Our network of atmospheric stations needs a sun and sky spectral radiometer on a two-axis tracker. From the spectrum of direct sunlight it works out how much aerosol and water vapour the air holds, and between those readings it scans the sky. It stands in the open all year, with nobody on site for weeks, and takes its orders over a wired network. After a power cut it must stay where it points, and in rain it parks nose down.

Our own instrument workshop builds and repairs it, so a technician must be able to open it, replace a drive or a board and realign the optics with ordinary tools. It is a premium instrument: steady readings matter more than a low price, but the volume repays no costly tooling.

| Need | Target or limit |
|---|---|
| Volume | 40 a year |
| Azimuth | full circle, ±180° |
| Elevation | 30° below the horizon to the zenith |
| Slewing speed | 10°/s on both axes |
| Pointing at the sun | within 0.1° |
| Field of view | 1° at most, with the whole sun in it |
| Spectrum | 440 to 1000 nm |
| Air | −20 to +45 °C, rain, dew, dust |
| Wind while measuring | 20 m/s |
| Temperature of the measuring optics | steady in all of that air |
| Careless push | 100 N at the outermost point, no damage |
| Height in any position | 620 mm |
| Swept radius | 220 mm |
| Mass | 14 kg, carried up by one person |
| Supply | 24 V DC, 72 W |
| Station table | three M8 bolts from below, on a 298 mm circle |

The designer's answer:

**What the sun and a careless hand ask for**

The sun is 0.53° wide. With a 70 mm lens its image is 0.65 mm across. A 1 mm field stop gives a field of 1/70 rad, or 0.82°, and leaves (1 − 0.65)/2 = 0.175 mm around the image, which is 0.14°. So at best focus a pointing error of 0.1° still keeps the whole sun in the stop.

Wind is a small load. At 20 m/s the probe's tubes catch about 1.5 N, or 0.2 N m about an axis. The probe with its shafts should weigh under 3 kg. Even with its centre of mass 50 mm off the axis it asks for only 1.5 N m. Seals and preload add to that, so I rate elevation at 3 N m and azimuth, with its larger seal, at 5 N m. The hard case is the hand: 100 N at 188 mm is 18.8 N m.

**A fork on a drum**

A single arm would save the other arm and its cover. But with its two bearings some 50 mm apart, a sideways push on the tube loads each with 18.8/0.05 = 376 N. In a fork they stand 137 mm apart and take 137 N. The fork also gives one arm to the drive and the other to the leads, so I take the fork.

The probe is 100 wide between seal discs 102 apart. Its rear corner sweeps a radius of 106, and the fork's floor lies 116 below the axis. The axis is 356 above the table. The long tube's tip sweeps 191 about it, so the greatest height is 547. The computer and power board go into a ribbed box under the base plate, between the feet, where they add no height.

Azimuth has to cover the full circle. A cable wrap could do it, but it would need a hard stop and would work all the leads every day. A twelve-way capsule slip ring under the hollow spindle needs neither.

**Turning without slack, and staying put**

A belt or spur train of this ratio needs several stages, and a brake for power cuts. A single-start worm needs one stage. Its lead angle is 3.6°, below the friction angle of greased steel on bronze (some 6°), so it holds by itself. I use module 1 and a 16 mm worm for both axes, with 96 teeth in azimuth and 80 in elevation.

In line with the worm, the motor would end about 98 from the middle (34 of bracket, 24 of shaft, 40 of motor). The drum has only 67 there. So a 1:1 spur pair folds the NEMA 17 motor back beside the worm, 40 away.

The friction that locks the worm also wastes power: I count on a third getting through. At 10°/s I expect 0.21 and 0.17 N m from the motors. That gives 0.21 × 96/3 = 6.7 N m in azimuth and 0.17 × 80/3 = 4.5 N m in elevation, against 5 and 3.

A disc spring of 200 N takes out the worm's end play. The azimuth peak of 8 N m puts 8/0.048 = 167 N on the worm, so the spring holds. A 100 N hand puts 18.8/0.040 = 470 N on it in elevation, and then the worm can give 0.25 mm, or 0.36°, before the spring lies flat. The spring brings it back, but the thrust is more than the worm's bearing may take.

The spindle runs in two 7006 angular contact bearings, 50 apart. A push on the tip at the zenith acts 400 above the upper one: 40 N m, or 800 N on the lower bearing and about 17 MPa in the spindle's waist. Elevation runs in two 6905 bearings, one fixed by a circlip and one loaded by a wave washer, so heat can't jam them.

**Steady light, steady temperature**

The spectrometer could sit in the drum, with less weight to tilt. Its fibre would then flex with every move, and the reading with it. I put it in the probe. Lens, filter wheel, field stop, spectrometer and sun sensor all hang from the front plate, so the technician aligns them on a collimator before they go in. A second, short tube with a pinhole feeds the four-quadrant sensor that corrects the pointing.

The optical bench stands on four stainless standoffs inside foam. At −20 °C outside and 35 °C inside they lose 4 × 0.016 × 28.3/20 × 55 = 5 W of the heater's 12 W. Aluminium ones would lose ten times as much. In hot weather the set point rises to 50 °C. Nothing cools the bench.

**Pieces for forty a year**

Most of the larger pieces are turned or milled from 6061 aluminium, which our workshop can repeat as spares. The drum is the exception: a shell of about 1 kg would come out of a 17 kg billet. It is sand-cast in A356 and turned all over, with a 2.5 mm wall. The fork is milled from one block, so that both bearing bores share one axis and there is no joint between floor and arms to leak. The worm wheels are phosphor bronze, the worms 42CrMo4, and spindle and trunnions stainless 303. Motors, bearings, seals, glass, spectrometer, computer and slip ring are bought.

**Rain and leads**

The collar's skirt hangs over an upstand on the drum, with a lip seal inside it running on a hardened sleeve. Covers, plates and tubes close on gaskets or O-rings. The box breathes through a membrane and the fork through a sintered filter, so cooling air doesn't draw water past the seals.

Power and data climb through the spindle and a channel in the fork's floor. They cross the elevation axis in a flat loop, 225 long, that bends to no less than R25.

**Building and opening it**

Feet and level go on the base plate first, then the spindle unit with its bearings already clamped, the slip ring and the box from below, and the azimuth wheel and drive. Drum, collar and fork follow. The probe shell is held between the arms while the trunnions go in from outside. Drive, limit arm and board come next, then the aligned optics, the rear lid and the side covers. With a side cover off, the elevation drive or the arm's board is in reach. The azimuth drive costs more: fork, collar and drum must come off. Hexagon keys, spanners and a screwdriver do for these jobs and, with the collimator, for realigning the optics.

**Check against the brief**

- Volume: no piece needs a permanent mould or a die, but the drum needs a pattern and the worm wheels need a hob of their own. Both must be costed before release.
- Azimuth: ±185° for ±180°. Met. There is no hard stop and no encoder, so lost steps show only at the home switch or the sun sensor.
- Elevation: −35° to +95° for −30° to +90°, with stop pegs 5° beyond. Met. It can park nose down, but lacks a rain sensor: the buyer must say whether the station sends that order.
- Speed: 10°/s, with the torque margins above. To be tested, since the worm's efficiency is an estimate.
- Pointing: backlash of 0.04 mm on a 40 mm radius is 0.057°, but only at the wheel's tightest place. At 0.1° it may reach 0.07 mm, so the wheel needs a run-out limit, then a test.
- Field and spectrum: 0.82°, and 400 to 1060 nm. Met with the sun in the middle of the stop. The single silica lens focuses 440 and 1000 nm some 2.4 mm apart (32/0.466 and 32/0.450), which blurs the image's edge by up to 0.1 mm there. But the field lens images the 11 mm opening 0.94 mm across, and the fibre bundle takes only the middle 0.28 mm of that. For this light the blur is 0.1 × 0.28/0.94 = 0.03 mm. A pointing error of 0.1° leaves only 0.05 mm beside the image, so the whole sun still reaches the fibres, with 0.02 mm to spare. How much the pointing changes the reading is to be tested.
- Wind: 0.2 N m on the tubes, against 3 N m, so the drives hold. Gusts may still rock an axis through its backlash, and after a power cut friction alone holds the worms. Both are to be tested; an axis that rocks needs a spring, one that creeps a brake.
- Weather: to be tested by spray, dew and dust, and from −20 to +45 °C; so is wear in the worms and slip ring.
- Steady optics: missed in air above about 38 °C, where the bench drifts over its set point. The cold end isn't shown: losses through foam, air and leads must be added to the standoffs' 5 W, then tested. The two set points also need two calibrations. Before the probe's release the bench needs a thermoelectric cooler, which the model that follows lacks, to carry its heat out to the front plate, where it can be fitted before the optics are aligned; its size has to be worked out, and so has the heat that escapes through it in the cold, which the 12 W heater must make up.
- Push: about 140 MPa in a tooth of the elevation wheel (near the yield of cast bronze, so a wrought grade must be named), and as much in the worst of the long tube's three M2 foot screws (290 N on 2.07 mm²). A small 626 bearing takes up to 470 + 200 = 670 N of thrust, against some 240 N allowed (a quarter of its 950 N static rating). Missed: both worms need angular contact bearings, yet to be sized. At the zenith the push also puts 100 × 348 = 35 N m on the joint between spindle and collar, which has four M4 on a circle of only 23: some 740 N, or 85 MPa, in the worst. Their preload must be set to keep it closed, then tested; the pointing needs a fresh check afterwards.
- Height 547 of 620, swept radius 191 of 220. Met.
- Mass: 11 to 12.5 kg of 14 by estimate. To be weighed.
- Supply: 0.6 A for the drum, 1.2 A for fork and probe and about 0.5 A for the computer make 2.3 A, or 55 W of 72. Met as drawn; the cooler must run on what is left.
- Network: M12 socket, wired to the computer's Ethernet jack. Met.
- Table: each foot pad is tapped right through, and its stud leaves 8 mm of M8 thread for the bolt, on a circle of 2 × 149 = 298. Met.

design.py (build123d, millimetres) builds the pieces and their assembly, and ends with product, the parts list, where each made piece names the folder of its shop programs. Its other words: bodies: what moves as one, the first standing still; joins: how the copies of a body hold; joints: a tree, each at 0 in the pose drawn; couples: gears, screws, belts and cables; cables: drawn only; order: each copy with the way it comes from, and how far; show: about six seconds of the product at work; yearly: how many are made in a year; spec: the ratings, loads, sizes and flows of such a product; drives: what moves each axis; tools: tool points with their payload; tolerances: datums, sizes and fits that matter, by piece. Part 1 of 5:

FILE: design.py
"""Sun and sky spectral radiometer: a heated optical probe in a fork, on a worm-driven azimuth drum."""

import functools
import math

from build123d import *


# ---------------------------------------------------------------- pose and travel
BASE_TURN = -80.5  # direction of the foot that carries the level
ELEVATION = 16
AZIMUTH_TRAVEL = 185  # each way
ELEVATION_LOW, ELEVATION_HIGH = -35, 95

# ---------------------------------------------------------------- threads, fits, gaskets
PITCH = {2: 0.4, 2.5: 0.45, 3: 0.5, 4: 0.7, 5: 0.8, 8: 1.25}
CLEAR = {2: 2.3, 2.5: 2.9, 3: 3.4, 4: 4.5, 5: 5.5}
CAP_HEAD = {2: (3.8, 1.5), 2.5: (4.5, 2), 3: (5.5, 2.5), 4: (7, 3), 5: (8.5, 4)}  # ISO 4762: head, key
HEX_STANDOFF = {3: (5.5, 6), 4: (7, 8)}  # across flats, depth of the female thread
SUNK_HEAD = 2.24  # ISO 10642: head over thread diameter
FINE = 0.75  # pitch of the optical threads
SLIP = 0.04  # a spigot is this much under its bore
LEAD = 0.5  # lead-in chamfer
EDGE_BREAK = 0.2  # on the edges that a hand meets; on milled pieces it is cut or tumbled but not drawn
GASKET_T, GASKET_GAP = 0.5, 0.4  # free and squeezed
CORD, GROOVE_W, GROOVE_DEEP = 1, 1.5, 0.8  # an O-ring and its groove
THICK_CORD, THICK_GROOVE_W, THICK_GROOVE_DEEP = 2, 3, 1.5  # the same under the drum and under the floor plate
DOWEL_D, DOWEL_L, DOWEL_IN = 3, 12, 4
TIGHT = 0.02  # a pin's hole is reamed this much under
RUBBER_TIGHT = 0.2  # a rubber sleeve or grommet is this much over its hole
WHEEL_PLAY = 0.02  # a gear's seat is this much under its bore
JOURNAL = 0.008  # k5: a bearing's seat is ground this much over
KEY_W, KEY_L, KEY_SUNK, KEYWAY_DEEP = 4, 10, 2.5, 1.8  # DIN 6885 A

# ---------------------------------------------------------------- feet and base plate
PAD_D, PAD_RIM, PAD_CONE, PAD_NECK, PAD_H = 40, 4, 16, 14, 20
THUMB_D, THUMB_T, KNURL_TEETH, KNURL_DEEP = 39, 4, 120, 0.3
STUD_M, STUD_L, STUD_IN = 8, 65, 12
BUSH_D, BUSH_FLANGE_D, BUSH_FLANGE_T, BUSH_TIGHT = 11.5, 15, 1.5, 0.04
PLATE_Z, PLATE_T, PLATE_D = 49, 7, 227
LOBE_TIP, LOBE_TIP_W, LOBE_SLOPE, LOBE_ROOT_R = 163, 32, 30, 6.5
FOOT_R, ANCHOR_R, ANCHOR_D = 149, 129, 7.5
LEVEL_FLANGE_D, LEVEL_FLANGE_T, LEVEL_D, LEVEL_H, LEVEL_SCREW_R = 27, 2.5, 15, 9.5, 10.5
PLATE_TOP = PLATE_Z + PLATE_T
PLATE_PILOT_D, PLATE_PILOT_DEEP = 66, 1.5
PLATE_CABLE_AT, PLATE_CABLE_D, PLATE_OPENING = (-48, 44), 16, 47  # the slip ring passes the opening
DRUM_PILOT_W, DRUM_PILOT_H, DRUM_PILOT_PLAY, DRUM_FOOT_SEAL = 3, 3, 0.15, 206  # a ring that centres the drum, and the O-ring round it

# ---------------------------------------------------------------- finned box
BOX_L, BOX_W, BOX_H, BOX_CORNER = 136, 163, 34.5, 1
FIN_PITCH, FIN_GAP, FIN_DEEP, FIN_COUNT = 6, 3, 2.5, (22, 26)
BOX_WALL, BOX_DEEP, BOX_LUG_R, BOX_POCKET_R, BOX_BOSS_D, BOX_BOSS_H, BOX_FLOOR_R = 4, 28, 5, 5.5, 8, 6, 3.2
BOX_SCREWS = [(x, y) for x in (-60, 60) for y in (-72, 0, 72)]  # from below, each in place of one pin
BOX_SINK_D, BOX_SINK = 8, 6
SOCKET_HOLE, SOCKET_Z, POWER_SOCKET_Y, NET_SOCKET_Y = 16.2, -14, 50, 22  # two M12 panel sockets
BOX_VENT_Y, BOX_VENT_M, BOX_VENT_PITCH, BOX_VENT_L, BOX_VENT_HEX, BOX_VENT_H = -54, 12, 1, 6.5, 16, 6  # box and drum breathe through its membrane
EARTH_Y, EARTH_M, EARTH_L, EARTH_IN, EARTH_NUT = -34, 4, 20, 5.5, (7, 3.2)  # earth stud; its nuts' flats and height
TAG_D, TAG_T, TAG_REACH, TAG_BARREL_D, TAG_BARREL_L = 8, 0.8, 12, 3.2, 5
SOCKET_MATE, SOCKET_M, SOCKET_FLANGE_D, SOCKET_FACE, SOCKET_TAIL, SOCKET_CUP, SOCKET_CORE, SOCKET_DEEP = 12, 16, 20, 4, 15, 4, 8.4, 9  # IEC 61076-2-101, coding A
SOCKET_NUT, SOCKET_NUT_T, SOCKET_PANEL = 19, 3, 2
SUPPLY_CONTACTS = 1, [(1.945, 1.945), (-1.945, 1.945), (-1.945, -1.945), (1.945, -1.945), (0, 0)]  # pin diameter, places; the middle one is earth
NET_CONTACTS = 0.8, [(-1.206, 2.472), (-2.684, 0.599), (-2.141, -1.725), (0.014, -2.75), (2.159, -1.704), (2.678, 0.625), (1.181, 2.484), (0, 0)]
COMPUTER_AT, COMPUTER_L, COMPUTER_W = (12, -41), 85, 56
NET_JACK, NET_PLUG, NET_PLUG_IN, LATCH_W, LATCH_T, LATCH_H, LATCH_BARB = (-5, 8), (11.7, 6.6, 22), 14, 3.2, 0.8, 2, 0.5  # RJ45, IEC 60603-7; its place along and over the board's edge
USB_JACK, USB_TONGUE, USB_PLUG = (15, 5.6), (12, 4.5, 9), (16, 8, 12)  # USB A, with its lead to the side
COMPUTER_HOLES = [(x, y) for x in (-19, 39) for y in (-24.5, 24.5)]
CHIP_AT, CHIP_W, CHIP_T, CHIP_PAD_T, CHIP_GAP, CHIP_BOSS_D = (10, 0), 15, 1.5, 1.5, 1.2, 24
POWER_BOARD_AT = (10, 44)
BOX_TOP = PLATE_Z - GASKET_GAP

# ---------------------------------------------------------------- drum and collar
DRUM_D, DRUM_FLANGE_T, DRUM_ROOT_R, DRUM_EDGE_R = 209, 4, 1.5, 5
DRUM_SHOULDER, DRUM_H = 141.5, 150.5
DRUM_SCREW_R, DRUM_SCREWS = 109.5, 5
DRUM_WALL, DRUM_EAVES, DRUM_CEILING, DRUM_CEILING_D, DRUM_LIP_D = 2.5, 139, 141, 180, 72
DRUM_BOSS_D, DRUM_BOSS_TOP = 98, 153  # an upstand that reaches up inside the collar's skirt
DRUM_SEAL = (70, 90, 10)  # shaft, outside, width
TRACK_BORE, TRACK_L, TRACK_LEAD_D, TRACK_LEAD_L, TRACK_TIGHT = 65, 18, 66, 4, 0.1  # the seal's sleeve, with the lead-in of DIN 3760
COLLAR_D, COLLAR_T = 110, 6
COLLAR_SKIRT_BORE, COLLAR_WEB = 104, 3
COLLAR_HUB_H, COLLAR_SPIGOT_D, COLLAR_SPIGOT_H, COLLAR_WELL_D, COLLAR_WELL_DEEP, COLLAR_PILOT_DEEP = 22, 40, 11, 32, 15, 5  # the spigot stands over the channel's floor
COLLAR_SCREW_R, FORK_BOLT_R = 11.5, 28
FLANGE_SEAL = 72  # O-ring on the collar and behind each seal disc
DRUM_BORE, DRUM_SEAL_TOP = DRUM_D - 2 * DRUM_WALL, DRUM_CEILING + DRUM_SEAL[2] + LEAD
DRUM_PILOT_D = DRUM_BORE - DRUM_PILOT_PLAY
DRUM_PILOT_BORE = DRUM_PILOT_D - 2 * DRUM_PILOT_W

# ---------------------------------------------------------------- azimuth bearing unit
AZ_BEARING, AZ_BEARING_SPAN = (30, 55, 13), 50  # 7006, back to back
AZ_BEARING_UNDER = 0.25  # ISO 492: a ring that is ground for pairing may be so much under its width
HOUSING_D, HOUSING_H, HOUSING_FLANGE_D, HOUSING_FLANGE_T, HOUSING_BOLT_R = 80, 95, 102, 6, 45.5
HOUSING_SHOULDER_D, HOUSING_FLAT, HOUSING_FLAT_FROM, HOUSING_FLOOR, HOUSING_FLOOR_HOLE, RING_SEAT = 49, 33, 38, 7, 24, 1
OUTER_SPACER, INNER_SPACER = (54.8, 51), (35, 30.2)  # outside, bore
CAP_T, CAP_SCREW_R, CAP_SCREW_ANGLES = 3, 33, (60, 120, 240, 300)
CAP_NIP = 0.2  # the outer rings stand this proud, so that the cap always clamps them
SPINDLE_BORE, SPINDLE_TAIL_D, SPINDLE_SHOULDER_D, SPINDLE_SHOULDER_H, SPINDLE_SEAT_D, SPINDLE_PILOT_D = 14, 22, 38, 5, 35, 32
SPINDLE_TAIL, SPINDLE_TOP = -92, 45  # from the underside of its shoulder
SPINDLE_WAIST_D, SPINDLE_FLATS, SPINDLE_FLATS_L = 29.6, 19, 10
NUT_PITCH, KM5, KM6, KM7 = 1.5, (25, 38, 7), (30, 45, 7), (35, 52, 8)  # DIN 981 lock nuts: thread, outside, height
RING_D, RING_L, RING_FLANGE_D, RING_FLANGE_T, RING_SCREW_R, RING_ROTOR_D, RING_ROTOR_L = 22, 24, 44.5, 2.4, 17.5, 7.8, 9  # capsule slip ring
SLEEVE_L = 7
FLAG_T, FLAG_D, FLAG_W, FLAG_REACH = 1, 50, 4, 46
CARD_T, CARD_W, CARD_LOW, CARD_HIGH, CARD_TOP, CARD_NECK, CARD_POST = 3, 80, 36, 94, 128, 26, 20  # heights over the base plate
CARD_POSTS = [(y, z) for y in (-17, 17) for z in (47, 83)]
CARD_BOARD_Z, CARD_BOARD_POST, STANDOFF_STUD = 65, 8, 6
HOUSING_TOP = PLATE_TOP + HOUSING_H

# ---------------------------------------------------------------- worm drives
WORM_MODULE, WORM_D, PRESSURE_ANGLE, BACKLASH = 1, 16, 20, 0.04  # one worm serves both axes; the backlash is set at the wheel's tightest place
AZ_TEETH, EL_TEETH, WHEEL_FACE, THROAT_DEEP = 96, 80, 8, 0.2
WRAP_W = 4  # over this much of the face a hob that is fed in radially makes the flanks wrap the worm; their ends and the root stay as gashed
AZ_HUB_D, AZ_HUB_H, AZ_WHEEL_HOLES = 48, 17, (34.5, 16, 8)  # holes: radius, diameter, count
EL_HUB_D, EL_HUB_H, EL_NOSE_D, EL_NOSE_H, EL_WHEEL_HOLES = 35, 22, 31, 5, (27.5, 16, 8)
WORM_L, WORM_NECK_D, WORM_END = 18, 9, 52
WORM_BEARING = (6, 19, 6)  # 626
SPUR_MODULE, SPUR_TEETH, SPUR_FACE, SPUR_HUB_D, SPUR_HUB_L, SPUR_Z, SPUR_BACKLASH = 0.8, 50, 5, 14, 8, 38, 0.05
BRACKET_BACK, BRACKET_LUG, BRACKET_SPAN, BRACKET_FAR, BRACKET_NEAR = 22, 12.5, 26, 39, 34
BRACKET_BAR_TOP, BRACKET_BAR_LOW, BRACKET_WALL_T, BRACKET_WALL_W, BRACKET_RELIEF_R, BRACKET_LIP_D = -7.5, -18.5, 4, 21, 4.5, 16
BRACKET_SCREW_Y, BRACKET_SCREW_Z, BRACKET_DOWEL_Z, BRACKET_THREAD = -13, 17, 9, 7.6
MESH_TRAVEL, SHIM_T, SHIM_STOCK, SHIM_L, SHIM_HOLE = 0.5, 1, 1.5, 43, 3.2  # the mesh is set: in the arm by sliding the bracket, in the drum by its shim
CUP_M, CUP_PITCH, CUP_L, CUP_NOSE_D, CUP_NOSE_H, CUP_PIN_R, CUP_PIN_D = 20, 1, 7, 9, 0.4, 7, 2.5
SPRING_D, SPRING_BORE, SPRING_T, SPRING_FREE, SPRING_H = 18, 9.2, 0.45, 1.05, 0.7  # DIN 2093 C 18; its 200 N are more than the worm's thrust at peak torque
NEMA17 = dict(side=42.3, length=40, pitch=31, screw=3, deep=4.5, pilot=22, boss=2, shaft=5, out=24, flat=4.5, flat_l=15, front=8, rear=9, corner=4.5)
NEMA8 = dict(side=20, length=28, pitch=16, screw=2, deep=2.5, pilot=15, boss=1.5, shaft=4, out=15, flat=4, flat_l=0, front=5, rear=6, corner=2)
SPUR_CENTRES = SPUR_MODULE * SPUR_TEETH
LEAD_ANGLE = math.degrees(math.asin(WORM_MODULE / WORM_D))
WORM_PITCH = math.pi * WORM_MODULE / math.cos(math.radians(LEAD_ANGLE))
WORM_TIP_D, WORM_ROOT_D = WORM_D + 2 * WORM_MODULE, WORM_D - 2.5 * WORM_MODULE
AZ_CENTRES, EL_CENTRES = ((WORM_MODULE * teeth + WORM_D) / 2 for teeth in (AZ_TEETH, EL_TEETH))
THROAT_R = WORM_D / 2 - WORM_MODULE
AZ_WORM_Z = HOUSING_TOP + SPINDLE_SHOULDER_H + WHEEL_FACE / 2

# ---------------------------------------------------------------- fork
FORK_Z, FORK_W, FORK_DEPTH, FORK_GAP, FORK_GAP_R = 213, 169, 124, 110, 7.5
FORK_FLOOR, FORK_CROWN, FORK_AXIS = 27, 134, 143  # over its underside: floor, middle of the round top, elevation axis
FLOOR_W, FLOOR_T, FLOOR_STEP_W, FLOOR_STEP_T, FLOOR_PLAY = 95, 2, 83, 1.5, 0.15
FLOOR_SCREWS = [(x, y) for x in (-44.5, 44.5) for y in (-59, -19.5, 19.5, 59)] + [(x, y) for x in (-35.5, 0, 35.5) for y in (-59, 59)]
FORK_RIM, FORK_POCKET_R, ARM_PAD, ARM_WEB, ARM_PAD_FROM, ARM_BORE = 6, 6.5, 67, 59, {1: 74, -1: 79}, 68
CHANNEL_W, CHANNEL_L, CHANNEL_FLOOR, PASSAGE_W, PASSAGE_H = 68, 102, 7, 32, 12
FLOOR_RELIEF = 0.3  # the plate bears on one level only; its step stands so far clear of the fork's
FLOOR_PAD_D, FLOOR_PAD_ROOM = 3.8, 4.4  # pads at the ledges' level take the screws that pass through the step
FLOOR_SEAL = (75, 109, 10)  # middle of the O-ring's groove: width, length, corner
ARM_BOARD_Z, ARM_BOSS_D = 44, 8
VENT_AT, VENT_D, VENT_H = (-43, -49), 9.5, 6
VENT_M, VENT_L, VENT_THREAD, VENT_BORE, SINTER_D, SINTER_T = 5, 5, 6.5, 2, 6, 2
DRAIN_D, DRAIN_Z, DRAIN_END = 5, 8.8, 30  # its sill lies under the channel's floor
COVER_H, COVER_FLANGE_T, COVER_INSET, COVER_EDGE_R, COVER_SLOPE, COVER_KNEE_R, COVER_FOOT = 36.5, 2, 4.5, 6, 30, 30, 7
COVER_WALL = 2
COVER_SCREW_IN, COVER_SCREW_PITCH = 2.4, 44
AXIS_Z = FORK_Z + FORK_AXIS

# ---------------------------------------------------------------- elevation bearings
DISC_D, DISC_T = 97, 4
DISC_SPIGOT_H, DISC_LIP_D, DISC_LIP_T, DISC_SCREW_R, DISC_SCREW_ANGLES = 4, 51, 1, 45, (20, 160, 200, 340)
EL_SEAL, EL_BEARING = (50, 62, 5), (25, 42, 9)  # lip seal, 6905
TRUNNION_BORE, TRUNNION_SPIGOT_H, TRUNNION_FLANGE_T, TRUNNION_SHOULDER_D, TRUNNION_SHOULDER, TRUNNION_SCREW_R = 14, 4, 10, 29, 14, 18.6
TRUNNION_END, TRUNNION_KEY, TRUNNION_SINK_D, TRUNNION_SINK = 54, 37, 7.6, 5.4
TRUNNION_LEAD_D, TRUNNION_LEAD_L = 46.4, 3.2  # DIN 3760 lead-in, for the seal that goes on from the arm
TRUNNION_SEAL, BUNG_D, BUNG_L, BUNG_LEAD = 44, 15.6, 8, 1.5  # O-ring under the flange, and the bung before the bore squeezes it
CARRIER_D, CARRIER_T, CARRIER_SPIGOT_H, CARRIER_BOSS_D, CARRIER_BOSS_H, CARRIER_SHOULDER_D = 84, 5, 6, 52, 10, 37
CARRIER_SCREW_R, CARRIER_SCREW_ANGLES = 38, (55, 125, 235, 305)
CLIP_T, CLIP_GROOVE_D, CLIP_GROOVE_W = 1.75, 44.5, 1.85  # DIN 472 for a 42 bore
WAVE_D, WAVE_BORE, WAVE_T, WAVE_H = 41.5, 36, 0.5, 1.5
VANE_R, VANE_T, VANE_W, LIMIT_BAR_W, LIMIT_REACH, LIMIT_LUG_Z, VANE_Z, LIMIT_BAR_Z, LIMIT_BAR_TOP = 34, 2, 6, 10, 41, 5, 7, 13, 19
LIMIT_SWITCH_ANGLE, PEG_ANGLE, PEG_R, PEG_D, PEG_L = 72, 82, 36.5, 5, 16  # from the middle of the travel
SWITCH_W, SWITCH_T, SWITCH_H, SWITCH_SLOT, SWITCH_TAIL, SWITCH_TAIL_T = 13.4, 6, 12, 6, 6, 2.5  # L-shaped slotted optical switch
SWITCH_HOLES = [(-4, 6), (4, 6)]
ELEVATION_MID = (ELEVATION_LOW + ELEVATION_HIGH) / 2

# ---------------------------------------------------------------- probe: x across, y up, z along the tubes from the elevation axis
HEAD_D, HEAD_W, HEAD_RISE, HEAD_FRONT, HEAD_REAR, HEAD_PLATE_T = 126, 100, 6, 56, -80, 4
HEAD_SCREWS = [(x, y) for x in (-45, 45) for y in (-36, 36)]
HEAD_ROOM_D, HEAD_ROOM_W, HEAD_ROOM_R, HEAD_SPIGOT_H, HEAD_SPIGOT_PLAY = 120, 81, 8.5, 1.5, 0.1
END_CORD, END_GROOVE_W, END_GROOVE_DEEP = 1.5, 2, 1.15  # the O-ring round each end plate's spigot is squeezed 23 %, and the plates close metal to metal
TUBE_Y, TUBE_FLANGE_T, TUBE_BOSS_H, TUBE_SPIGOT_H, TUBE_COLLAR_T, CAP_GAP = 25, 3, 3.5, 4, 1.5, 0.8
LONG_D, LONG_FLANGE_D, LONG_BOSS_D, LONG_SCREW_R, LONG_SEAM, LONG_TIP = 26, 41, 30, 18.2, 70, 188
LONG_CAP_D, LONG_CAP_L, LONG_OPENING, LONG_CAP_WALL = 30.5, 16, 15, 3
SHORT_D, SHORT_FLANGE_D, SHORT_BOSS_D, SHORT_SCREW_R, SHORT_TIP = 18, 38, 26, 16.5, 136
SHORT_CAP_D, SHORT_CAP_L, SHORT_OPENING, SHORT_CAP_WALL = 28, 20, 6.5, 1.5
MOUNT_SPIGOT_D, MOUNT_M, LONG_CAP_M, SHORT_CAP_M, LONG_BORE, SHORT_BORE, STOP_BORE = 24, 23, 27, 24, 19, 12, 16
SHORT_STOP_D, SHORT_STOP_T, SHORT_STOP_Z = 7, 1, 34  # keeps a slanting sun off the wall in front of the sensor
LONG_SEAL, SHORT_SEAL, SEAM_SEAL, CAP_SEAL_STEP = 28, 25, 22, 0.6  # O-rings under each tube's foot and behind its cap, and in the long one's seam
LONG_STUB_L, THREAD_RELIEF_W, THREAD_RELIEF_DEEP = 5.5, 1.5, 0.6
WINDOW_D, WINDOW_T, WASHER_BORE, PINHOLE_D, PINHOLE_T, GLASS_PLAY = 22, 2, 15.5, 2, 0.5, 0.2
WASHER_T, WASHER_GAP = 1, 0.8  # free and squeezed
BAFFLE_L, BAFFLE_WALL, BAFFLE_STOP_D, BAFFLE_PLAY, BAFFLES = 36, 1, 11, 0.15, 3
LENS_D, LENS_R, LENS_EDGE, LENS_Z, LENS_RING_T, LENS_RING_BORE, LENS_RING_SLOT = 20, 32, 2, 58, 3, 18, (1.5, 0.8)  # silica, f 70

# ---------------------------------------------------------------- inside the probe
POST_D, POST_Z, BENCH_POST = 8, 44, 20
BENCH_POSTS, SENSOR_POSTS = [(-16, 45), (16, 45), (-29, -38), (29, -38)], [(-15, 30), (15, 30)]
STANDOFF_D, STANDOFF_COLLAR_D, STANDOFF_COLLAR_T, STANDOFF_PILOT_D, STANDOFF_PILOT_L, STANDOFF_BAR_D, STANDOFF_RELIEF = 6, 8, 2, 5, 7.5, 2, (1.5, 0.35)
BENCH_GUIDES, BENCH_WASHER = BENCH_POSTS[1::2], (9, 3.2, 0.8)  # these two pilots run in slots; ISO 7093
ALIGN_TRAVEL, PUSH_SCREW_L = 0.6, 5  # the field stop is set so far each way, across and up
PUSH_FLAT, PUSH_FLAT_W, PUSH_FLAT_FLANK = 7, 5, 60  # a flat in the rim, on which each push screw's drill starts square: from the pilot, width, angle of its flank
BENCH_T, BENCH_D, BENCH_W, BENCH_LIGHT_D, BENCH_MOTOR_DEEP = 8, 109, 70, 10, 4
BENCH_CABLES, BENCH_CABLE_D = [(-29, 8), (29, 0)], 8
GROMMET_WALL, GROMMET_RIM_W, GROMMET_RIM_T = 1.5, 1.25, 1.2
DOVETAIL_W, DOVETAIL_DEEP, DOVETAIL_ANGLE, DOVETAIL_LIFT = 16, 3, 60, 0.2
SLIDE_L, SLIDE_T, SLIDE_SCREW_X, SLIDE_SCREW_Y = 30, 3.5, 11, 3
EAR_X, EAR_T, EAR_W, EAR_TOP, EAR_GAP, EAR_SCREW_Z, NOTCH_W, NOTCH_R = 29, 3, 13, 8.5, 1, 5.5, 15, 2
PLUNGER_M, PLUNGER_L, PLUNGER_BALL = 3, 7, 1.5
BARREL_M, BARREL_FRONT, BARREL_THREAD_L, BARREL_BORE, FOCUS_Z, FIELD_STOP_D, FIELD_STOP_T = 8, 17, 14, 5, -10, 1, 0.5
BARREL_FLATS, BARREL_FLATS_L = 7, 6
# The field lens behind the stop images the baffles' opening, 0.94 across, on the fibres: each of them sees the whole field, wherever the sun stands in it.
FIELD_LENS_D, FIELD_LENS_R, FIELD_LENS_EDGE, FIELD_LENS_SEAT, FIBRE_GAP = 3, 3.1, 1.1, 3.05, 7.5  # N-BK7, f 6; the fibres' face lies in its focus, so far behind the stop
LENS_SLEEVE_BORE, LENS_SLEEVE_L = 1.8, 5
STRANDS, STRAND_CORE, STRAND_D, BUNDLE_D = 19, 0.05, 0.055, 0.28  # all strands of the pigtail stand in the slit; they bear 113 MPa in the bend, a sixth of their proof stress
SMA_D, SMA_PITCH, SMA_L, FERRULE_D = 6.35, 25.4 / 36, 9.8, 3.2  # SMA 905, 1/4-36; the plug stops on its shoulder
SMA_NUT_D, SMA_NUT_FROM, SMA_NUT_TO, SMA_BODY_D, SMA_PLUG_L = 8.5, 2.5, 13, 5, 24  # its plug, from the ferrule's tip
FILTER_R, FILTER_D, FILTER_T, FILTER_CLEAR = 20, 12.5, 2, 10.5
FILTER_WHEEL_D, FILTER_WHEEL_T, FILTER_WHEEL_Z, FILTER_HUB_D, FILTER_HUB_L, FILTER_SCREW_Z = 56, 3, 37, 12, 10, -6
INDEX_R, INDEX_ANGLE, MAGNET_D, MAGNET_L, MAGNET_HOLE = 24, 45, 4, 8, 4.1  # the wheel's index is magnetic, so that no lamp shines in the probe; 22 mT reach the switch
HALL_W, HALL_L, HALL_T, HALL_NOSE, HALL_HOLES = 11, 25, 3, 8.5, [(0, 4), (0, -12)]  # flange-mounted Hall switch; its nose and holes from the sensing spot
SPECTROMETER_W, SPECTROMETER_H, SPECTROMETER_L, SPECTROMETER_Y, SPECTROMETER_SCREW_X, PIGTAIL_Y, PIGTAIL_L = 60, 26, 42, 26, 23, -9, 8
HEATER_AT, CUT_OUT_AT, THERMISTOR_AT = (-22, -3), (8, -44), (21, -7)
LID_POST_H, LINER_T, LINER_PLAY, LINER_ANGLE, LINER_L, SIDE_PAD_T, SIDE_PAD_W, SIDE_PAD_L = 6, 4, 0.5, 74, 118, 3, 70, 106
DESICCANT, DESICCANT_Z = (30, 40, 7), -41  # two packs, on the shell's bare, cold walls
BENCH_FRONT = POST_Z - BENCH_POST
BENCH_REAR = BENCH_FRONT - BENCH_T
FILTER_Y = FILTER_R - TUBE_Y
SHELL_FRONT, SHELL_REAR = HEAD_FRONT - HEAD_PLATE_T, HEAD_REAR + HEAD_PLATE_T

# ---------------------------------------------------------------- circuit boards
BOARD_L, BOARD_W, BOARD_T, BOARD_CORNER, BOARD_HOLE_D = 76, 52, 1.6, 3, 3.2
BOARD_HOLES = [(x, y) for x in (-34, 34) for y in (-22, 22)]
JST = {"XH": dict(pitch=2.5, width=5.8, height=7, mated=9.8, ends=4.9), "PH": dict(pitch=2, width=4.5, height=6, mated=8, ends=3.9)}  # headers with their plugs
XH_PITCH = JST["XH"]["pitch"]
# The thermistor has the smaller series, so that its lead and the heater's can't change places.
AXIS_PLUGS = {"bus in": ("XH", 5, -20, 21), "bus out": ("XH", 5, -1, 21), "motor": ("XH", 4, 18, 21), "sun": ("XH", 6, -20.5, -21), "heater": ("XH", 2, -7, -21), "thermistor": ("PH", 2, 2, -21),
              "switch b": ("XH", 3, 12.5, -21), "switch a": ("XH", 3, 24, -21)}  # series, ways, x, y
POWER_PLUGS = {"supply": ("XH", 4, -21, -21), "fork": ("XH", 5, -1, -21), "computer": ("XH", 6, 19, -21), "drum": ("XH", 5, -20, 21)}
FITTED = [("bus in", "motor", "switch a"), ("bus in", "bus out", "motor", "switch a", "switch b"), ("bus in", "motor", "sun", "heater", "thermistor", "switch a")]  # in drum, arm and probe

# ---------------------------------------------------------------- cables
BUS_D, SENSOR_D, WIRE_D, NET_D, FIBRE_D, CABLE_BEND = 2.5, 2, 1.3, 4, 0.9, 3.2  # the bend radius is in diameters
FIBRE_PLUG_R, FIBRE_BUSH_R = 17.5, 24.5  # the pigtail's two bends
COUPLING_D, COUPLING_L = 7, 20
COUPLING_AT, HOLDER_W, HOLDER_T, HOLDER_MOUTH = (13, -54), 12, 1, 6  # on the idle arm's pad, from the elevation axis
SIDE_BY_SIDE = 2  # bus and USB lead lie this far to each side of an axis
# The probe's two leads cross the elevation axis in a flat loop, 225 long, between a clip on the fork and one on the limit arm.
# They are drag-chain leads; the loop doesn't twist them, and bends them to no less than R25 over the whole travel.
LOOP_POST_AT, LOOP_POST_R, LOOP_POST_L, LOOP_POST_M, LOOP_POST_STUD = (-37, -31), 37, (40, 15), 4, 8  # the clips' posts: on the idle arm's pad, and on the limit arm
LOOP_CLIP_W, LOOP_CLIP_T, LOOP_CLIP_REACH, LOOP_CLIP_HOLE, LOOP_WASHER = 10, 1.2, 9, 4.4, (9, 4.3, 0.8)  # ISO 7089
LOOP_LOW, LOOP_FRONT, LOOP_BACK_R, LOOP_FRONT_R, LOOP_RUN_IN, LOOP_RUN_OUT = -80, 51, 44, 52, 46, 23  # as it hangs, from the elevation axis; its corners before and behind the moving clip
LOOP_FEED_HIGH, LOOP_FEED_LOW = -17, -46  # where the leads turn on their way to the fork's clip

UP, DOWN = (Align.CENTER, Align.CENTER, Align.MIN), (Align.CENTER, Align.CENTER, Align.MAX)


# ================================================================ features that many pieces share
def polar(radius, angle):
    return radius * math.cos(math.radians(angle)), radius * math.sin(math.radians(angle))


def circle_of(radius, count, first=0):
    return [polar(radius, first + k * 360 / count) for k in range(count)]


def square_of(pitch):
    return [(x * pitch / 2, y * pitch / 2) for x in (-1, 1) for y in (-1, 1)]


def side(way, x, z=0):
    """The face at x that looks right (1) or left (-1), with its y upward."""
    return Plane((way * x, 0, z), x_dir=(0, way, 0), z_dir=(way, 0, 0))


def under(z):
    """A face at z that looks down."""
    return Pos(0, 0, z) * Rot(180, 0, 0)


def hole(diameter, depth):
    Cylinder(diameter / 2, depth, align=DOWN, mode=Mode.SUBTRACT)


def tapped(size, depth):
    """A blind thread, with its core hole two pitches deeper."""
    hole(size, depth)
    hole(size - PITCH[size], depth + 2 * PITCH[size])


def dowel_hole(depth):
    """A blind reamed hole, with its pilot running on."""
    hole(DOWEL_D - TIGHT, depth)
    hole(DOWEL_D - 0.2, depth + 0.6)


def countersunk(size, depth):
    hole(CLEAR[size], depth)
    Cone(size / 2, SUNK_HEAD * size / 2, (SUNK_HEAD - 1) * size / 2, align=DOWN, mode=Mode.SUBTRACT)


def lead_in(diameter):
    Cone(diameter / 2, diameter / 2 + LEAD, LEAD, align=DOWN, mode=Mode.SUBTRACT)


def washer(outside, bore, thickness):
    with BuildPart() as ring:
        with BuildSketch():
            Circle(outside / 2)
            Circle(bore / 2, mode=Mode.SUBTRACT)
        extrude(amount=thickness)
    return ring.part


def seal_groove(bore, width=GROOVE_W, deep=GROOVE_DEEP):
    """For an O-ring of this bore, in the face."""
    add(Pos(0, 0, -deep) * washer(bore + 2 * width, bore, deep), mode=Mode.SUBTRACT)


def spanner_flats(across, low, length):
    with Locations(side(1, across / 2, low), side(-1, across / 2, low)):
        Box(2 * across, length, across, align=(Align.CENTER, Align.MIN, Align.MIN), mode=Mode.SUBTRACT)


def half_section(*corners):
    """The sketch of a turned piece from corners (diameter, z); a third number chamfers that corner."""
    points = []
    for before, (d, z, *edge), after in zip(corners[-1:] + corners[:-1], corners, corners[1:] + corners[:1]):
        here = Vector(d / 2, z)
        points += [here + (Vector(other[0] / 2, other[1]) - here).normalized() * edge[0] for other in (before, after)] if edge else [here]
    with BuildSketch(Plane.XZ) as section:
        with BuildLine():
            Polyline(*points, close=True)
        make_face()
    return section.sketch


def relief(diameter, z, way=1, width=THREAD_RELIEF_W, deep=THREAD_RELIEF_DEEP):
    """Corners of the run-out groove of a male thread that starts at z, on a shoulder."""
    return [(diameter - 2 * deep, z), (diameter - 2 * deep, z + way * width), (diameter, z + way * width)]


def tooth_ring(teeth, lower, upper):
    """A wheel's outline from the two flanks of its gap on +x, each as three points (radius, angle) from root to tip."""
    step, edges = 360 / teeth, []
    for k in range(teeth):
        rising, falling, following = ([polar(r, angle + n * step) for r, angle in flank] for flank, n in ((upper, k), (lower, k + 1), (upper, k + 1)))
        edges += [Edge.make_three_point_arc(*rising), Edge.make_line(rising[2], falling[2]), Edge.make_three_point_arc(*falling[::-1]), Edge.make_line(falling[0], following[0])]
    return Face(Wire(edges))


def toothed(module, teeth, backlash):
    """The outline of an involute spur wheel."""
    pitch_r = module * teeth / 2
    base_r = pitch_r * math.cos(math.radians(PRESSURE_ANGLE))
    involute = lambda r: math.sqrt((r / base_r) ** 2 - 1) - math.acos(base_r / r)
    half_gap = lambda r: math.degrees(math.pi / 2 / teeth + backlash / 2 / pitch_r - involute(pitch_r) + involute(r))
    return tooth_ring(teeth, *[[(r, way * half_gap(r)) for r in (pitch_r - 1.25 * module, pitch_r, pitch_r + module)] for way in (-1, 1)])


def keyway(bore, low, high):
    with Locations((0, 0, low)):
        Box(bore / 2 + KEYWAY_DEEP, KEY_W, high - low, align=(Align.MIN, Align.CENTER, Align.MIN), mode=Mode.SUBTRACT)


def key_seat(diameter, z):
    with BuildSketch(side(1, diameter / 2, z)) as slot:
        SlotOverall(KEY_L, KEY_W, rotation=90)
    extrude(slot.sketch, -KEY_SUNK, mode=Mode.SUBTRACT)


# ================================================================ base
def make_foot_pad():
    # the stud's thread runs right through, and takes the bolt that comes up through the station's table
    with BuildPart() as pad:
        revolve(half_section((STUD_M, 0), (PAD_D, 0, LEAD), (PAD_D, PAD_RIM), (PAD_NECK, PAD_CONE), (PAD_NECK, PAD_H, LEAD), (STUD_M, PAD_H)))
    return pad.part


def thumbwheel_blank():
    with BuildPart() as blank:
        revolve(half_section((STUD_M, 0), (THUMB_D, 0, LEAD), (THUMB_D, THUMB_T, LEAD), (STUD_M, THUMB_T)))
    return blank.part


def make_thumbwheel():
    with BuildPart() as wheel:
        add(thumbwheel_blank())
        with BuildSketch():  # a straight knurl
            with PolarLocations(THUMB_D / 2, KNURL_TEETH):
                RegularPolygon(KNURL_DEEP, 4)
        extrude(amount=THUMB_T, mode=Mode.SUBTRACT)
    return wheel.part


def make_foot_bush():
    # a knurl keeps it from turning with the stud; it is made but not drawn
    with BuildPart() as bush:
        revolve(half_section((STUD_M, -BUSH_FLANGE_T), (BUSH_FLANGE_D, -BUSH_FLANGE_T, 0.3), (BUSH_FLANGE_D, 0), (BUSH_D + BUSH_TIGHT, 0),
                             (BUSH_D + BUSH_TIGHT, PLATE_T, 0.3), (STUD_M, PLATE_T)))
    return bush.part


LEVEL_SCREWS = [(ANCHOR_R + x, y) for x, y in circle_of(LEVEL_SCREW_R, 3, 60)]
HOUSING_BOLTS, HOUSING_DOWEL = circle_of(HOUSING_BOLT_R, 6, 30), polar(HOUSING_BOLT_R, 0)


def make_base_plate():
    flare = LOBE_TIP * math.tan(math.radians(LOBE_SLOPE)) / 2
    with BuildPart() as plate:
        with BuildSketch() as outline:
            Circle(PLATE_D / 2)
            with PolarLocations(0, 3):
                Polygon((LOBE_TIP, -LOBE_TIP_W / 2), (LOBE_TIP, LOBE_TIP_W / 2), (LOBE_TIP / 2, LOBE_TIP_W / 2 + flare), (LOBE_TIP / 2, -LOBE_TIP_W / 2 - flare), align=None)
            fillet([v for v in outline.vertices() if abs(Vector(v).length - PLATE_D / 2) < 0.01], LOBE_ROOT_R)
        extrude(amount=PLATE_T)
        add(Pos(0, 0, PLATE_T) * washer(DRUM_PILOT_D, DRUM_PILOT_BORE, DRUM_PILOT_H))
        with Locations((0, 0, PLATE_T)):
            seal_groove(DRUM_FOOT_SEAL, THICK_GROOVE_W, THICK_GROOVE_DEEP)
            hole(PLATE_PILOT_D, PLATE_PILOT_DEEP)
            hole(PLATE_OPENING, PLATE_T)
            for places, diameter in ((circle_of(FOOT_R, 3), BUSH_D), (circle_of(ANCHOR_R, 3), ANCHOR_D), (LEVEL_SCREWS, 2), (circle_of(DRUM_SCREW_R, DRUM_SCREWS), 4),
                                     (HOUSING_BOLTS, 5), ([HOUSING_DOWEL], DOWEL_D - TIGHT), (BOX_SCREWS, 4), ([PLATE_CABLE_AT], PLATE_CABLE_D)):
                with Locations(*places):
                    hole(diameter, PLATE_T)
    return plate.part


def box_room():
    with BuildSketch() as room:
        Rectangle(BOX_L - 2 * BOX_WALL, BOX_W - 2 * BOX_WALL)
        for x, y in BOX_SCREWS:  # a lug round each screw, run out to the walls
            with Locations((x + math.copysign(BOX_LUG_R, x), y + (math.copysign(BOX_LUG_R, y) if y else 0))):
                RectangleRounded(4 * BOX_LUG_R, (4 if y else 2) * BOX_LUG_R, BOX_LUG_R - 2, mode=Mode.SUBTRACT)
    with BuildSketch() as rounded:
        add(offset(offset(room.sketch, -BOX_POCKET_R, mode=Mode.PRIVATE), BOX_POCKET_R, mode=Mode.PRIVATE))
    return rounded.sketch


COMPUTER_SCREWS = [(COMPUTER_AT[0] + x, COMPUTER_AT[1] + y) for x, y in COMPUTER_HOLES]
POWER_BOARD_SCREWS = [(POWER_BOARD_AT[0] + x, POWER_BOARD_AT[1] + y) for x, y in BOARD_HOLES]
CHIP_BOSS_AT = (COMPUTER_AT[0] + CHIP_AT[0], COMPUTER_AT[1] + CHIP_AT[1])
BOX_BOSS_TOP = BOX_BOSS_H - BOX_DEEP


def box_floor():
    """The room between the boards' bosses; one that stands close to a lug runs into it."""
    with BuildSketch() as floor:
        add(offset(box_room(), -BOX_FLOOR_R, mode=Mode.PRIVATE))
        with Locations(*COMPUTER_SCREWS, *POWER_BOARD_SCREWS):
            Circle(BOX_BOSS_D / 2 + BOX_FLOOR_R, mode=Mode.SUBTRACT)
        offset(amount=BOX_FLOOR_R)
    return floor.sketch


def make_finned_box():
    with BuildPart() as box:
        with BuildSketch():
            RectangleRounded(BOX_L, BOX_W, BOX_CORNER)
        extrude(amount=-BOX_H)
        extrude(box_room(), BOX_BOSS_TOP, dir=(0, 0, 1), mode=Mode.SUBTRACT)
        extrude(box_floor(), -BOX_DEEP, dir=(0, 0, 1), mode=Mode.SUBTRACT)
        with Locations((0, 0, -BOX_DEEP)):
            with Locations(CHIP_BOSS_AT):  # takes the processor's heat to the fins
                Cylinder(CHIP_BOSS_D / 2, BOX_BOSS_H - CHIP_T - CHIP_GAP, align=UP)
        for places, size in ((COMPUTER_SCREWS, 2.5), (POWER_BOARD_SCREWS, 3)):
            with Locations(*[(x, y, BOX_BOSS_TOP) for x, y in places]):
                tapped(size, 6)
        with Locations(*[Pos(x, y) * under(-BOX_H) for x, y in BOX_SCREWS]):
            hole(CLEAR[4], BOX_H)
            hole(BOX_SINK_D, BOX_SINK)
        with Locations(side(-1, BOX_L / 2, SOCKET_Z)):
            for y, diameter in ((POWER_SOCKET_Y, SOCKET_HOLE), (NET_SOCKET_Y, SOCKET_HOLE), (EARTH_Y, EARTH_M), (BOX_VENT_Y, BOX_VENT_M)):
                with Locations((-y, 0)):
                    hole(diameter, BOX_WALL)
        with BuildSketch(Plane.XY.offset(-BOX_H)):
            with GridLocations(FIN_PITCH, 0, FIN_COUNT[0], 1):
                Rectangle(FIN_GAP, BOX_W + 2)
        extrude(amount=FIN_DEEP, mode=Mode.SUBTRACT)
        with BuildSketch(Plane.XY.offset(-BOX_H)):
            with GridLocations(0, FIN_PITCH, 1, FIN_COUNT[1]):
                Rectangle(BOX_L + 2, FIN_GAP)
        extrude(amount=FIN_DEEP, mode=Mode.SUBTRACT)
    return box.part


def make_box_gasket():
    with BuildPart() as gasket:
        with BuildSketch():
            RectangleRounded(BOX_L, BOX_W, BOX_CORNER)
            add(box_room(), mode=Mode.SUBTRACT)
            with Locations(*BOX_SCREWS):
                Circle(CLEAR[4] / 2, mode=Mode.SUBTRACT)
        extrude(amount=GASKET_T)
    return gasket.part


def drum_blank():
    """A sand casting, turned all over; the bore that sits on the pilot and the seal's seat are cut in one chucking."""
    with BuildPart() as blank:
        with BuildSketch(Plane.XZ) as section:
            add(Plane.XZ.to_local_coords(half_section(
                (DRUM_BORE, 0, LEAD), (PLATE_D, 0), (PLATE_D, DRUM_FLANGE_T, 0.3), (DRUM_D, DRUM_FLANGE_T), (DRUM_D, DRUM_SHOULDER), (DRUM_BOSS_D, DRUM_H), (DRUM_BOSS_D, DRUM_BOSS_TOP, 0.3),
                (DRUM_LIP_D, DRUM_BOSS_TOP), (DRUM_LIP_D, DRUM_SEAL_TOP), (DRUM_SEAL[1], DRUM_SEAL_TOP), (DRUM_SEAL[1], DRUM_CEILING, 1), (DRUM_CEILING_D, DRUM_CEILING), (DRUM_BORE, DRUM_EAVES))))
            for corner, radius in (((DRUM_D / 2, DRUM_FLANGE_T), DRUM_ROOT_R), ((DRUM_D / 2, DRUM_SHOULDER), DRUM_EDGE_R), ((DRUM_BORE / 2, DRUM_EAVES), DRUM_EDGE_R - DRUM_WALL)):
                fillet(section.vertices().sort_by_distance(corner)[0], radius)
        revolve()
    return blank.part


def make_drum():
    with BuildPart() as drum:
        add(drum_blank())
        with Locations(*[(x, y, DRUM_FLANGE_T) for x, y in circle_of(DRUM_SCREW_R, DRUM_SCREWS)]):
            hole(CLEAR[4], DRUM_FLANGE_T)
    return drum.part


# ================================================================ azimuth bearing unit
CAP_SCREWS = [polar(CAP_SCREW_R, angle) for angle in CAP_SCREW_ANGLES]
LOWER_BEARING = -AZ_BEARING_SPAN - AZ_BEARING[2]  # under the housing's top
BRACKET_SCREWS = [(way * BRACKET_SCREW_Z, BRACKET_SCREW_Y) for way in (-1, 1)]  # on the face that carries it, from the worm's middle
BRACKET_DOWELS = [(way * BRACKET_DOWEL_Z, BRACKET_SCREW_Y) for way in (-1, 1)]


def bracket_seat(shim=0):
    with Locations(*BRACKET_SCREWS):
        tapped(4, BRACKET_THREAD - shim)
    with Locations(*BRACKET_DOWELS):
        dowel_hole(DOWEL_IN)


def housing_blank():
    """The bearings go in from above, on their spindle; the slip ring is screwed to its floor from the box's side."""
    seat, low, recess = HOUSING_H + LOWER_BEARING, 0.1 - PLATE_PILOT_DEEP, RING_FLANGE_D + 0.1
    with BuildPart() as blank:
        revolve(half_section((recess, low, LEAD), (PLATE_PILOT_D - SLIP, low, LEAD), (PLATE_PILOT_D - SLIP, 0), (HOUSING_FLANGE_D, 0, LEAD), (HOUSING_FLANGE_D, HOUSING_FLANGE_T, LEAD),
                             (HOUSING_D, HOUSING_FLANGE_T), (HOUSING_D, HOUSING_H - CAP_NIP, LEAD), (AZ_BEARING[1], HOUSING_H - CAP_NIP, LEAD), (AZ_BEARING[1], seat),
                             (HOUSING_SHOULDER_D, seat), (HOUSING_SHOULDER_D, HOUSING_FLOOR), (HOUSING_FLOOR_HOLE, HOUSING_FLOOR), (HOUSING_FLOOR_HOLE, RING_SEAT), (recess, RING_SEAT)))
    return blank.part

def make_azimuth_housing():
    with BuildPart() as housing:
        add(housing_blank())
        with Locations(side(1, HOUSING_FLAT, HOUSING_FLAT_FROM), side(-1, HOUSING_FLAT, HOUSING_FLAT_FROM)):
            Box(HOUSING_D, HOUSING_H, HOUSING_D, align=(Align.CENTER, Align.MIN, Align.MIN), mode=Mode.SUBTRACT)
        with Locations(side(1, HOUSING_FLAT, AZ_WORM_Z - PLATE_TOP)):
            bracket_seat(SHIM_T)
        with Locations(side(-1, HOUSING_FLAT)):
            with Locations(*CARD_POSTS):
                tapped(3, 7)
        with Locations(*[(x, y, HOUSING_H - CAP_NIP) for x, y in CAP_SCREWS]):
            tapped(3, 6)
        with Locations((0, 0, HOUSING_FLANGE_T)):
            with Locations(*HOUSING_BOLTS):
                hole(CLEAR[5], HOUSING_FLANGE_T)
            with Locations(HOUSING_DOWEL):
                hole(DOWEL_D + SLIP, HOUSING_FLANGE_T)
        with Locations(*[(x, y, HOUSING_FLOOR) for x, y in circle_of(RING_SCREW_R, 3)]):
            hole(4, HOUSING_FLOOR - RING_SEAT)
    return housing.part


def spacer(outside, bore):
    """The two spacers are ground to length together, so that the nut, done up solid, gives the paired bearings the preload that they are ground for.

    They are left longer than drawn by what the two bearings lack in width, so that the outer rings stand CAP_NIP proud of their housing."""
    length = AZ_BEARING_SPAN - AZ_BEARING[2]
    with BuildPart() as ring:
        revolve(half_section((bore, 0), (outside, 0, LEAD), (outside, length, LEAD), (bore, length)))
    return ring.part


def make_bearing_spacer():
    return spacer(*OUTER_SPACER)


def make_inner_spacer():
    return spacer(*INNER_SPACER)


def make_bearing_cap():
    with BuildPart() as cap:
        with BuildSketch():
            Circle(HOUSING_D / 2)
            Rectangle(2 * HOUSING_FLAT - 1, HOUSING_D, mode=Mode.INTERSECT)
            Circle(HOUSING_SHOULDER_D / 2, mode=Mode.SUBTRACT)
        extrude(amount=CAP_T)
        with Locations(*[(x, y, CAP_T) for x, y in CAP_SCREWS]):
            countersunk(3, CAP_T)
    return cap.part


SPINDLE_KEY_Z, SPINDLE_DOWEL = SPINDLE_SHOULDER_H + AZ_HUB_H / 2 - 1, polar(COLLAR_SCREW_R, 45)
NUT_RELIEF_W, NUT_RELIEF_DEEP = 3, 1.1
SPINDLE_LOW_THREAD = (LOWER_BEARING - KM6[2] - 3, LOWER_BEARING - 1)
SPINDLE_WAIST = (1 - AZ_BEARING_SPAN, -1 - AZ_BEARING[2])  # relieved between the bearings' seats
SPINDLE_SEAT_END = SPINDLE_SHOULDER_H + AZ_HUB_H + FLAG_T - 0.3
SPINDLE_TOP_THREAD = (SPINDLE_SEAT_END + NUT_RELIEF_W, SPINDLE_SHOULDER_H + AZ_HUB_H + KM7[2] + 3)


def spindle_blank():
    journal, seat = AZ_BEARING[0] + JOURNAL, SPINDLE_SEAT_D - WHEEL_PLAY
    (low, low_end), (top_start, top), (waist_low, waist_high) = SPINDLE_LOW_THREAD, SPINDLE_TOP_THREAD, SPINDLE_WAIST
    with BuildPart() as blank:
        revolve(half_section(
            (SPINDLE_BORE, SPINDLE_TAIL, LEAD), (SPINDLE_TAIL_D, SPINDLE_TAIL, LEAD), (SPINDLE_TAIL_D, low), (KM6[0], low, 1),
            *relief(KM6[0], low_end + NUT_RELIEF_W, -1, NUT_RELIEF_W, NUT_RELIEF_DEEP)[::-1], (journal, low_end + NUT_RELIEF_W),
            (journal, waist_low), (SPINDLE_WAIST_D, waist_low), (SPINDLE_WAIST_D, waist_high - 1), (journal, waist_high), (journal, 0),
            (SPINDLE_SHOULDER_D, 0, 0.3), (SPINDLE_SHOULDER_D, SPINDLE_SHOULDER_H, 0.3), (seat, SPINDLE_SHOULDER_H), (seat, top_start - NUT_RELIEF_W),
            *relief(KM7[0], top_start - NUT_RELIEF_W, 1, NUT_RELIEF_W, NUT_RELIEF_DEEP), (KM7[0], top, 1), (SPINDLE_PILOT_D - SLIP, top),
            (SPINDLE_PILOT_D - SLIP, SPINDLE_TOP, LEAD), (SPINDLE_BORE, SPINDLE_TOP, LEAD)))
    return blank.part


def make_spindle():
    with BuildPart() as spindle:
        add(spindle_blank())
        key_seat(SPINDLE_SEAT_D, SPINDLE_KEY_Z)
        spanner_flats(SPINDLE_FLATS, SPINDLE_TAIL, SPINDLE_FLATS_L)
        with Locations((0, 0, SPINDLE_TOP)):
            with Locations(*circle_of(COLLAR_SCREW_R, 4)):
                tapped(4, 8.5)
            with Locations(SPINDLE_DOWEL):
                dowel_hole(DOWEL_IN)
    return spindle.part


def make_home_flag():
    with BuildPart() as flag:
        with BuildSketch():
            Circle(FLAG_D / 2)
            Rectangle(FLAG_REACH, FLAG_W, align=(Align.MIN, Align.CENTER))
            Circle(SPINDLE_SEAT_D / 2 + 0.1, mode=Mode.SUBTRACT)
        extrude(amount=FLAG_T)
    return flag.part


CARD_BOARD_HOLES = [(x, CARD_BOARD_Z + y) for x, y in BOARD_HOLES]
FLAG_Z = HOUSING_TOP + SPINDLE_SHOULDER_H + AZ_HUB_H
CARD_SWITCH_Z = FLAG_Z + FLAG_T / 2 - PLATE_TOP
CARD_SWITCH_HOLES = [(-y, CARD_SWITCH_Z + x) for x, y in SWITCH_HOLES]


def make_board_plate():
    """Carries the drum's axis board, and the home switch on its neck."""
    with BuildPart() as plate:
        with BuildSketch() as outline:
            with Locations((0, CARD_LOW)):
                Rectangle(CARD_W, CARD_HIGH - CARD_LOW, align=(Align.CENTER, Align.MIN))
                Rectangle(CARD_NECK, CARD_TOP - CARD_LOW, align=(Align.CENTER, Align.MIN))
            fillet(outline.vertices(), CARD_T)
        extrude(amount=CARD_T)
        for places, diameter in ((CARD_POSTS, CLEAR[3]), (CARD_BOARD_HOLES, 3), (CARD_SWITCH_HOLES, 2)):
            with Locations(*[(x, y, CARD_T) for x, y in places]):
                hole(diameter, CARD_T)
    return plate.part


FORK_BOLTS, FORK_DOWEL = circle_of(FORK_BOLT_R, 6, 30), polar(FORK_BOLT_R, 0)


def collar_blank():
    pilot_top, well, hub = COLLAR_PILOT_DEEP - COLLAR_HUB_H, COLLAR_SPIGOT_H - COLLAR_WELL_DEEP, TRACK_BORE + TRACK_TIGHT
    with BuildPart() as blank:
        revolve(half_section(
            (SPINDLE_BORE, pilot_top), (SPINDLE_PILOT_D, pilot_top), (SPINDLE_PILOT_D, -COLLAR_HUB_H, LEAD), (hub, -COLLAR_HUB_H, 1),
            (hub, -COLLAR_T), (COLLAR_D, -COLLAR_T, 0.3), (COLLAR_D, 0, 0.3), (COLLAR_SPIGOT_D - SLIP, 0), (COLLAR_SPIGOT_D - SLIP, COLLAR_SPIGOT_H, LEAD),
            (COLLAR_WELL_D, COLLAR_SPIGOT_H, LEAD), (COLLAR_WELL_D, well), (SPINDLE_BORE, well, LEAD)))
    return blank.part


def make_collar():
    with BuildPart() as collar:
        add(collar_blank())
        with Locations((0, 0, -COLLAR_T)):  # the skirt that this leaves hangs over the drum's upstand
            add(washer(COLLAR_SKIRT_BORE, TRACK_BORE + TRACK_TIGHT, COLLAR_T - COLLAR_WEB), mode=Mode.SUBTRACT)
        with Locations(*circle_of(COLLAR_SCREW_R, 4)):
            hole(CLEAR[4], COLLAR_HUB_H)
        with Locations(SPINDLE_DOWEL):
            hole(DOWEL_D + SLIP, COLLAR_HUB_H)
        with Locations(*FORK_BOLTS):
            tapped(5, 10.5)
        with Locations(FORK_DOWEL):
            dowel_hole(DOWEL_IN)
        seal_groove(FLANGE_SEAL)
    return collar.part


def make_seal_sleeve():
    """The hardened, plunge-ground track of the drum's lip seal."""
    with BuildPart() as sleeve:
        revolve(half_section((TRACK_BORE, -TRACK_L), (TRACK_LEAD_D, -TRACK_L), (DRUM_SEAL[0], TRACK_LEAD_L - TRACK_L), (DRUM_SEAL[0], 0), (TRACK_BORE, 0, LEAD)))
    return sleeve.part


# ================================================================ worm drives
FLANK_SLOPE = math.tan(math.radians(PRESSURE_ANGLE))
WORM_GROOVE = WORM_PITCH / 2 - (WORM_D - WORM_ROOT_D) * FLANK_SLOPE  # its width at the root


def wheel_rim(teeth):
    return WORM_MODULE * (teeth + 2) + 2 * THROAT_DEEP


def wheel_section(teeth, z):
    """A worm wheel's outline at z from its middle: what the worm's thread leaves there as the two roll together, so that they touch along a line."""
    centres, rise, wrap = (WORM_MODULE * teeth + WORM_D) / 2, WORM_PITCH / 2 / math.pi, max(-WRAP_W / 2, min(z, WRAP_W / 2))
    pitch_r, root, tip = teeth * rise, WORM_MODULE * (teeth / 2 - 1.25), wheel_rim(teeth) / 2

    def flank(way, radius):
        ahead = 0  # of the pitch point, along the worm
        for _ in range(8):
            y = centres - math.sqrt(radius**2 - ahead**2)
            r = math.hypot(y, wrap)
            ahead = (y - centres + pitch_r) / (way * FLANK_SLOPE * y / r + rise * wrap / r**2)
        on_worm = way * (WORM_PITCH / 4 + BACKLASH / 2 - (r - WORM_D / 2) * FLANK_SLOPE) + rise * (math.atan2(wrap, y) + 2 * (z - wrap) / WORM_D)
        return radius, math.degrees(math.asin(ahead / radius) + (on_worm - ahead) / pitch_r)

    return tooth_ring(teeth, *[[flank(way, radius) for radius in (root, (root + tip) / 2, tip)] for way in (-1, 1)])


def azimuth_wheel_blank():
    rim, high = wheel_rim(AZ_TEETH), AZ_HUB_H - WHEEL_FACE / 2
    with BuildPart() as blank:
        revolve(half_section((SPINDLE_SEAT_D, -WHEEL_FACE / 2, LEAD), (rim, -WHEEL_FACE / 2), (rim, WHEEL_FACE / 2), (AZ_HUB_D, WHEEL_FACE / 2), (AZ_HUB_D, high, LEAD), (SPINDLE_SEAT_D, high)))
    return blank.part


EL_HUB_LOW = HEAD_W / 2 + TRUNNION_SHOULDER + EL_BEARING[2] - ARM_PAD - BRACKET_BACK  # from the middle of the teeth


def elevation_wheel_blank():
    rim, bore, low, high = wheel_rim(EL_TEETH), EL_BEARING[0], EL_HUB_LOW, EL_HUB_LOW + EL_HUB_H
    with BuildPart() as blank:
        revolve(half_section((bore, low, 0.3), (EL_NOSE_D, low), (EL_NOSE_D, low + EL_NOSE_H), (EL_HUB_D, low + EL_NOSE_H, LEAD), (EL_HUB_D, -WHEEL_FACE / 2), (rim, -WHEEL_FACE / 2),
                             (rim, WHEEL_FACE / 2), (EL_HUB_D, WHEEL_FACE / 2), (EL_HUB_D, high, LEAD), (bore, high)))
    return blank.part


def worm_wheel(blank, teeth, bore, holes):
    """Throated, right-hand teeth that wrap the worm, on a lightened, keyed blank."""
    box, web_r = blank.bounding_box(), holes[0] + holes[1] / 2 + 1
    with BuildPart() as rim:
        loft([Pos(0, 0, z) * wheel_section(teeth, z) for z in (k * WHEEL_FACE / 8 for k in range(-4, 5))])
        Cylinder(web_r, 2 * WHEEL_FACE, mode=Mode.SUBTRACT)
        Torus((WORM_MODULE * teeth + WORM_D) / 2, THROAT_R, mode=Mode.SUBTRACT)
    with BuildPart() as wheel:
        add(blank)
        Cylinder(web_r + 1, 4 * EL_HUB_H, mode=Mode.INTERSECT)
        with Locations(*[(x, y, WHEEL_FACE / 2) for x, y in circle_of(holes[0], holes[2], 180 / holes[2])]):
            hole(holes[1], WHEEL_FACE)
        keyway(bore, box.min.Z, box.max.Z)
        add(rim.part)
    return wheel.part


def make_azimuth_wheel():
    return worm_wheel(azimuth_wheel_blank(), AZ_TEETH, SPINDLE_SEAT_D, AZ_WHEEL_HOLES)


def make_elevation_wheel():
    return worm_wheel(elevation_wheel_blank(), EL_TEETH, EL_BEARING[0], EL_WHEEL_HOLES)


def worm_blank():
    journal, seat, near = WORM_BEARING[0] + JOURNAL, NEMA17["shaft"] - WHEEL_PLAY, BRACKET_SPAN + WORM_BEARING[2]
    with BuildPart() as blank:
        revolve(half_section((0, -near), (journal, -near, 0.3), (journal, -BRACKET_SPAN), (WORM_NECK_D, -BRACKET_SPAN), (WORM_NECK_D, -WORM_L / 2), (WORM_TIP_D, -WORM_L / 2), (WORM_TIP_D, WORM_L / 2),
                             (WORM_NECK_D, WORM_L / 2), (WORM_NECK_D, BRACKET_SPAN), (journal, BRACKET_SPAN), (journal, near + 1, 0.3), (seat, near + 1), (seat, WORM_END, 0.3), (0, WORM_END)))
    return blank.part
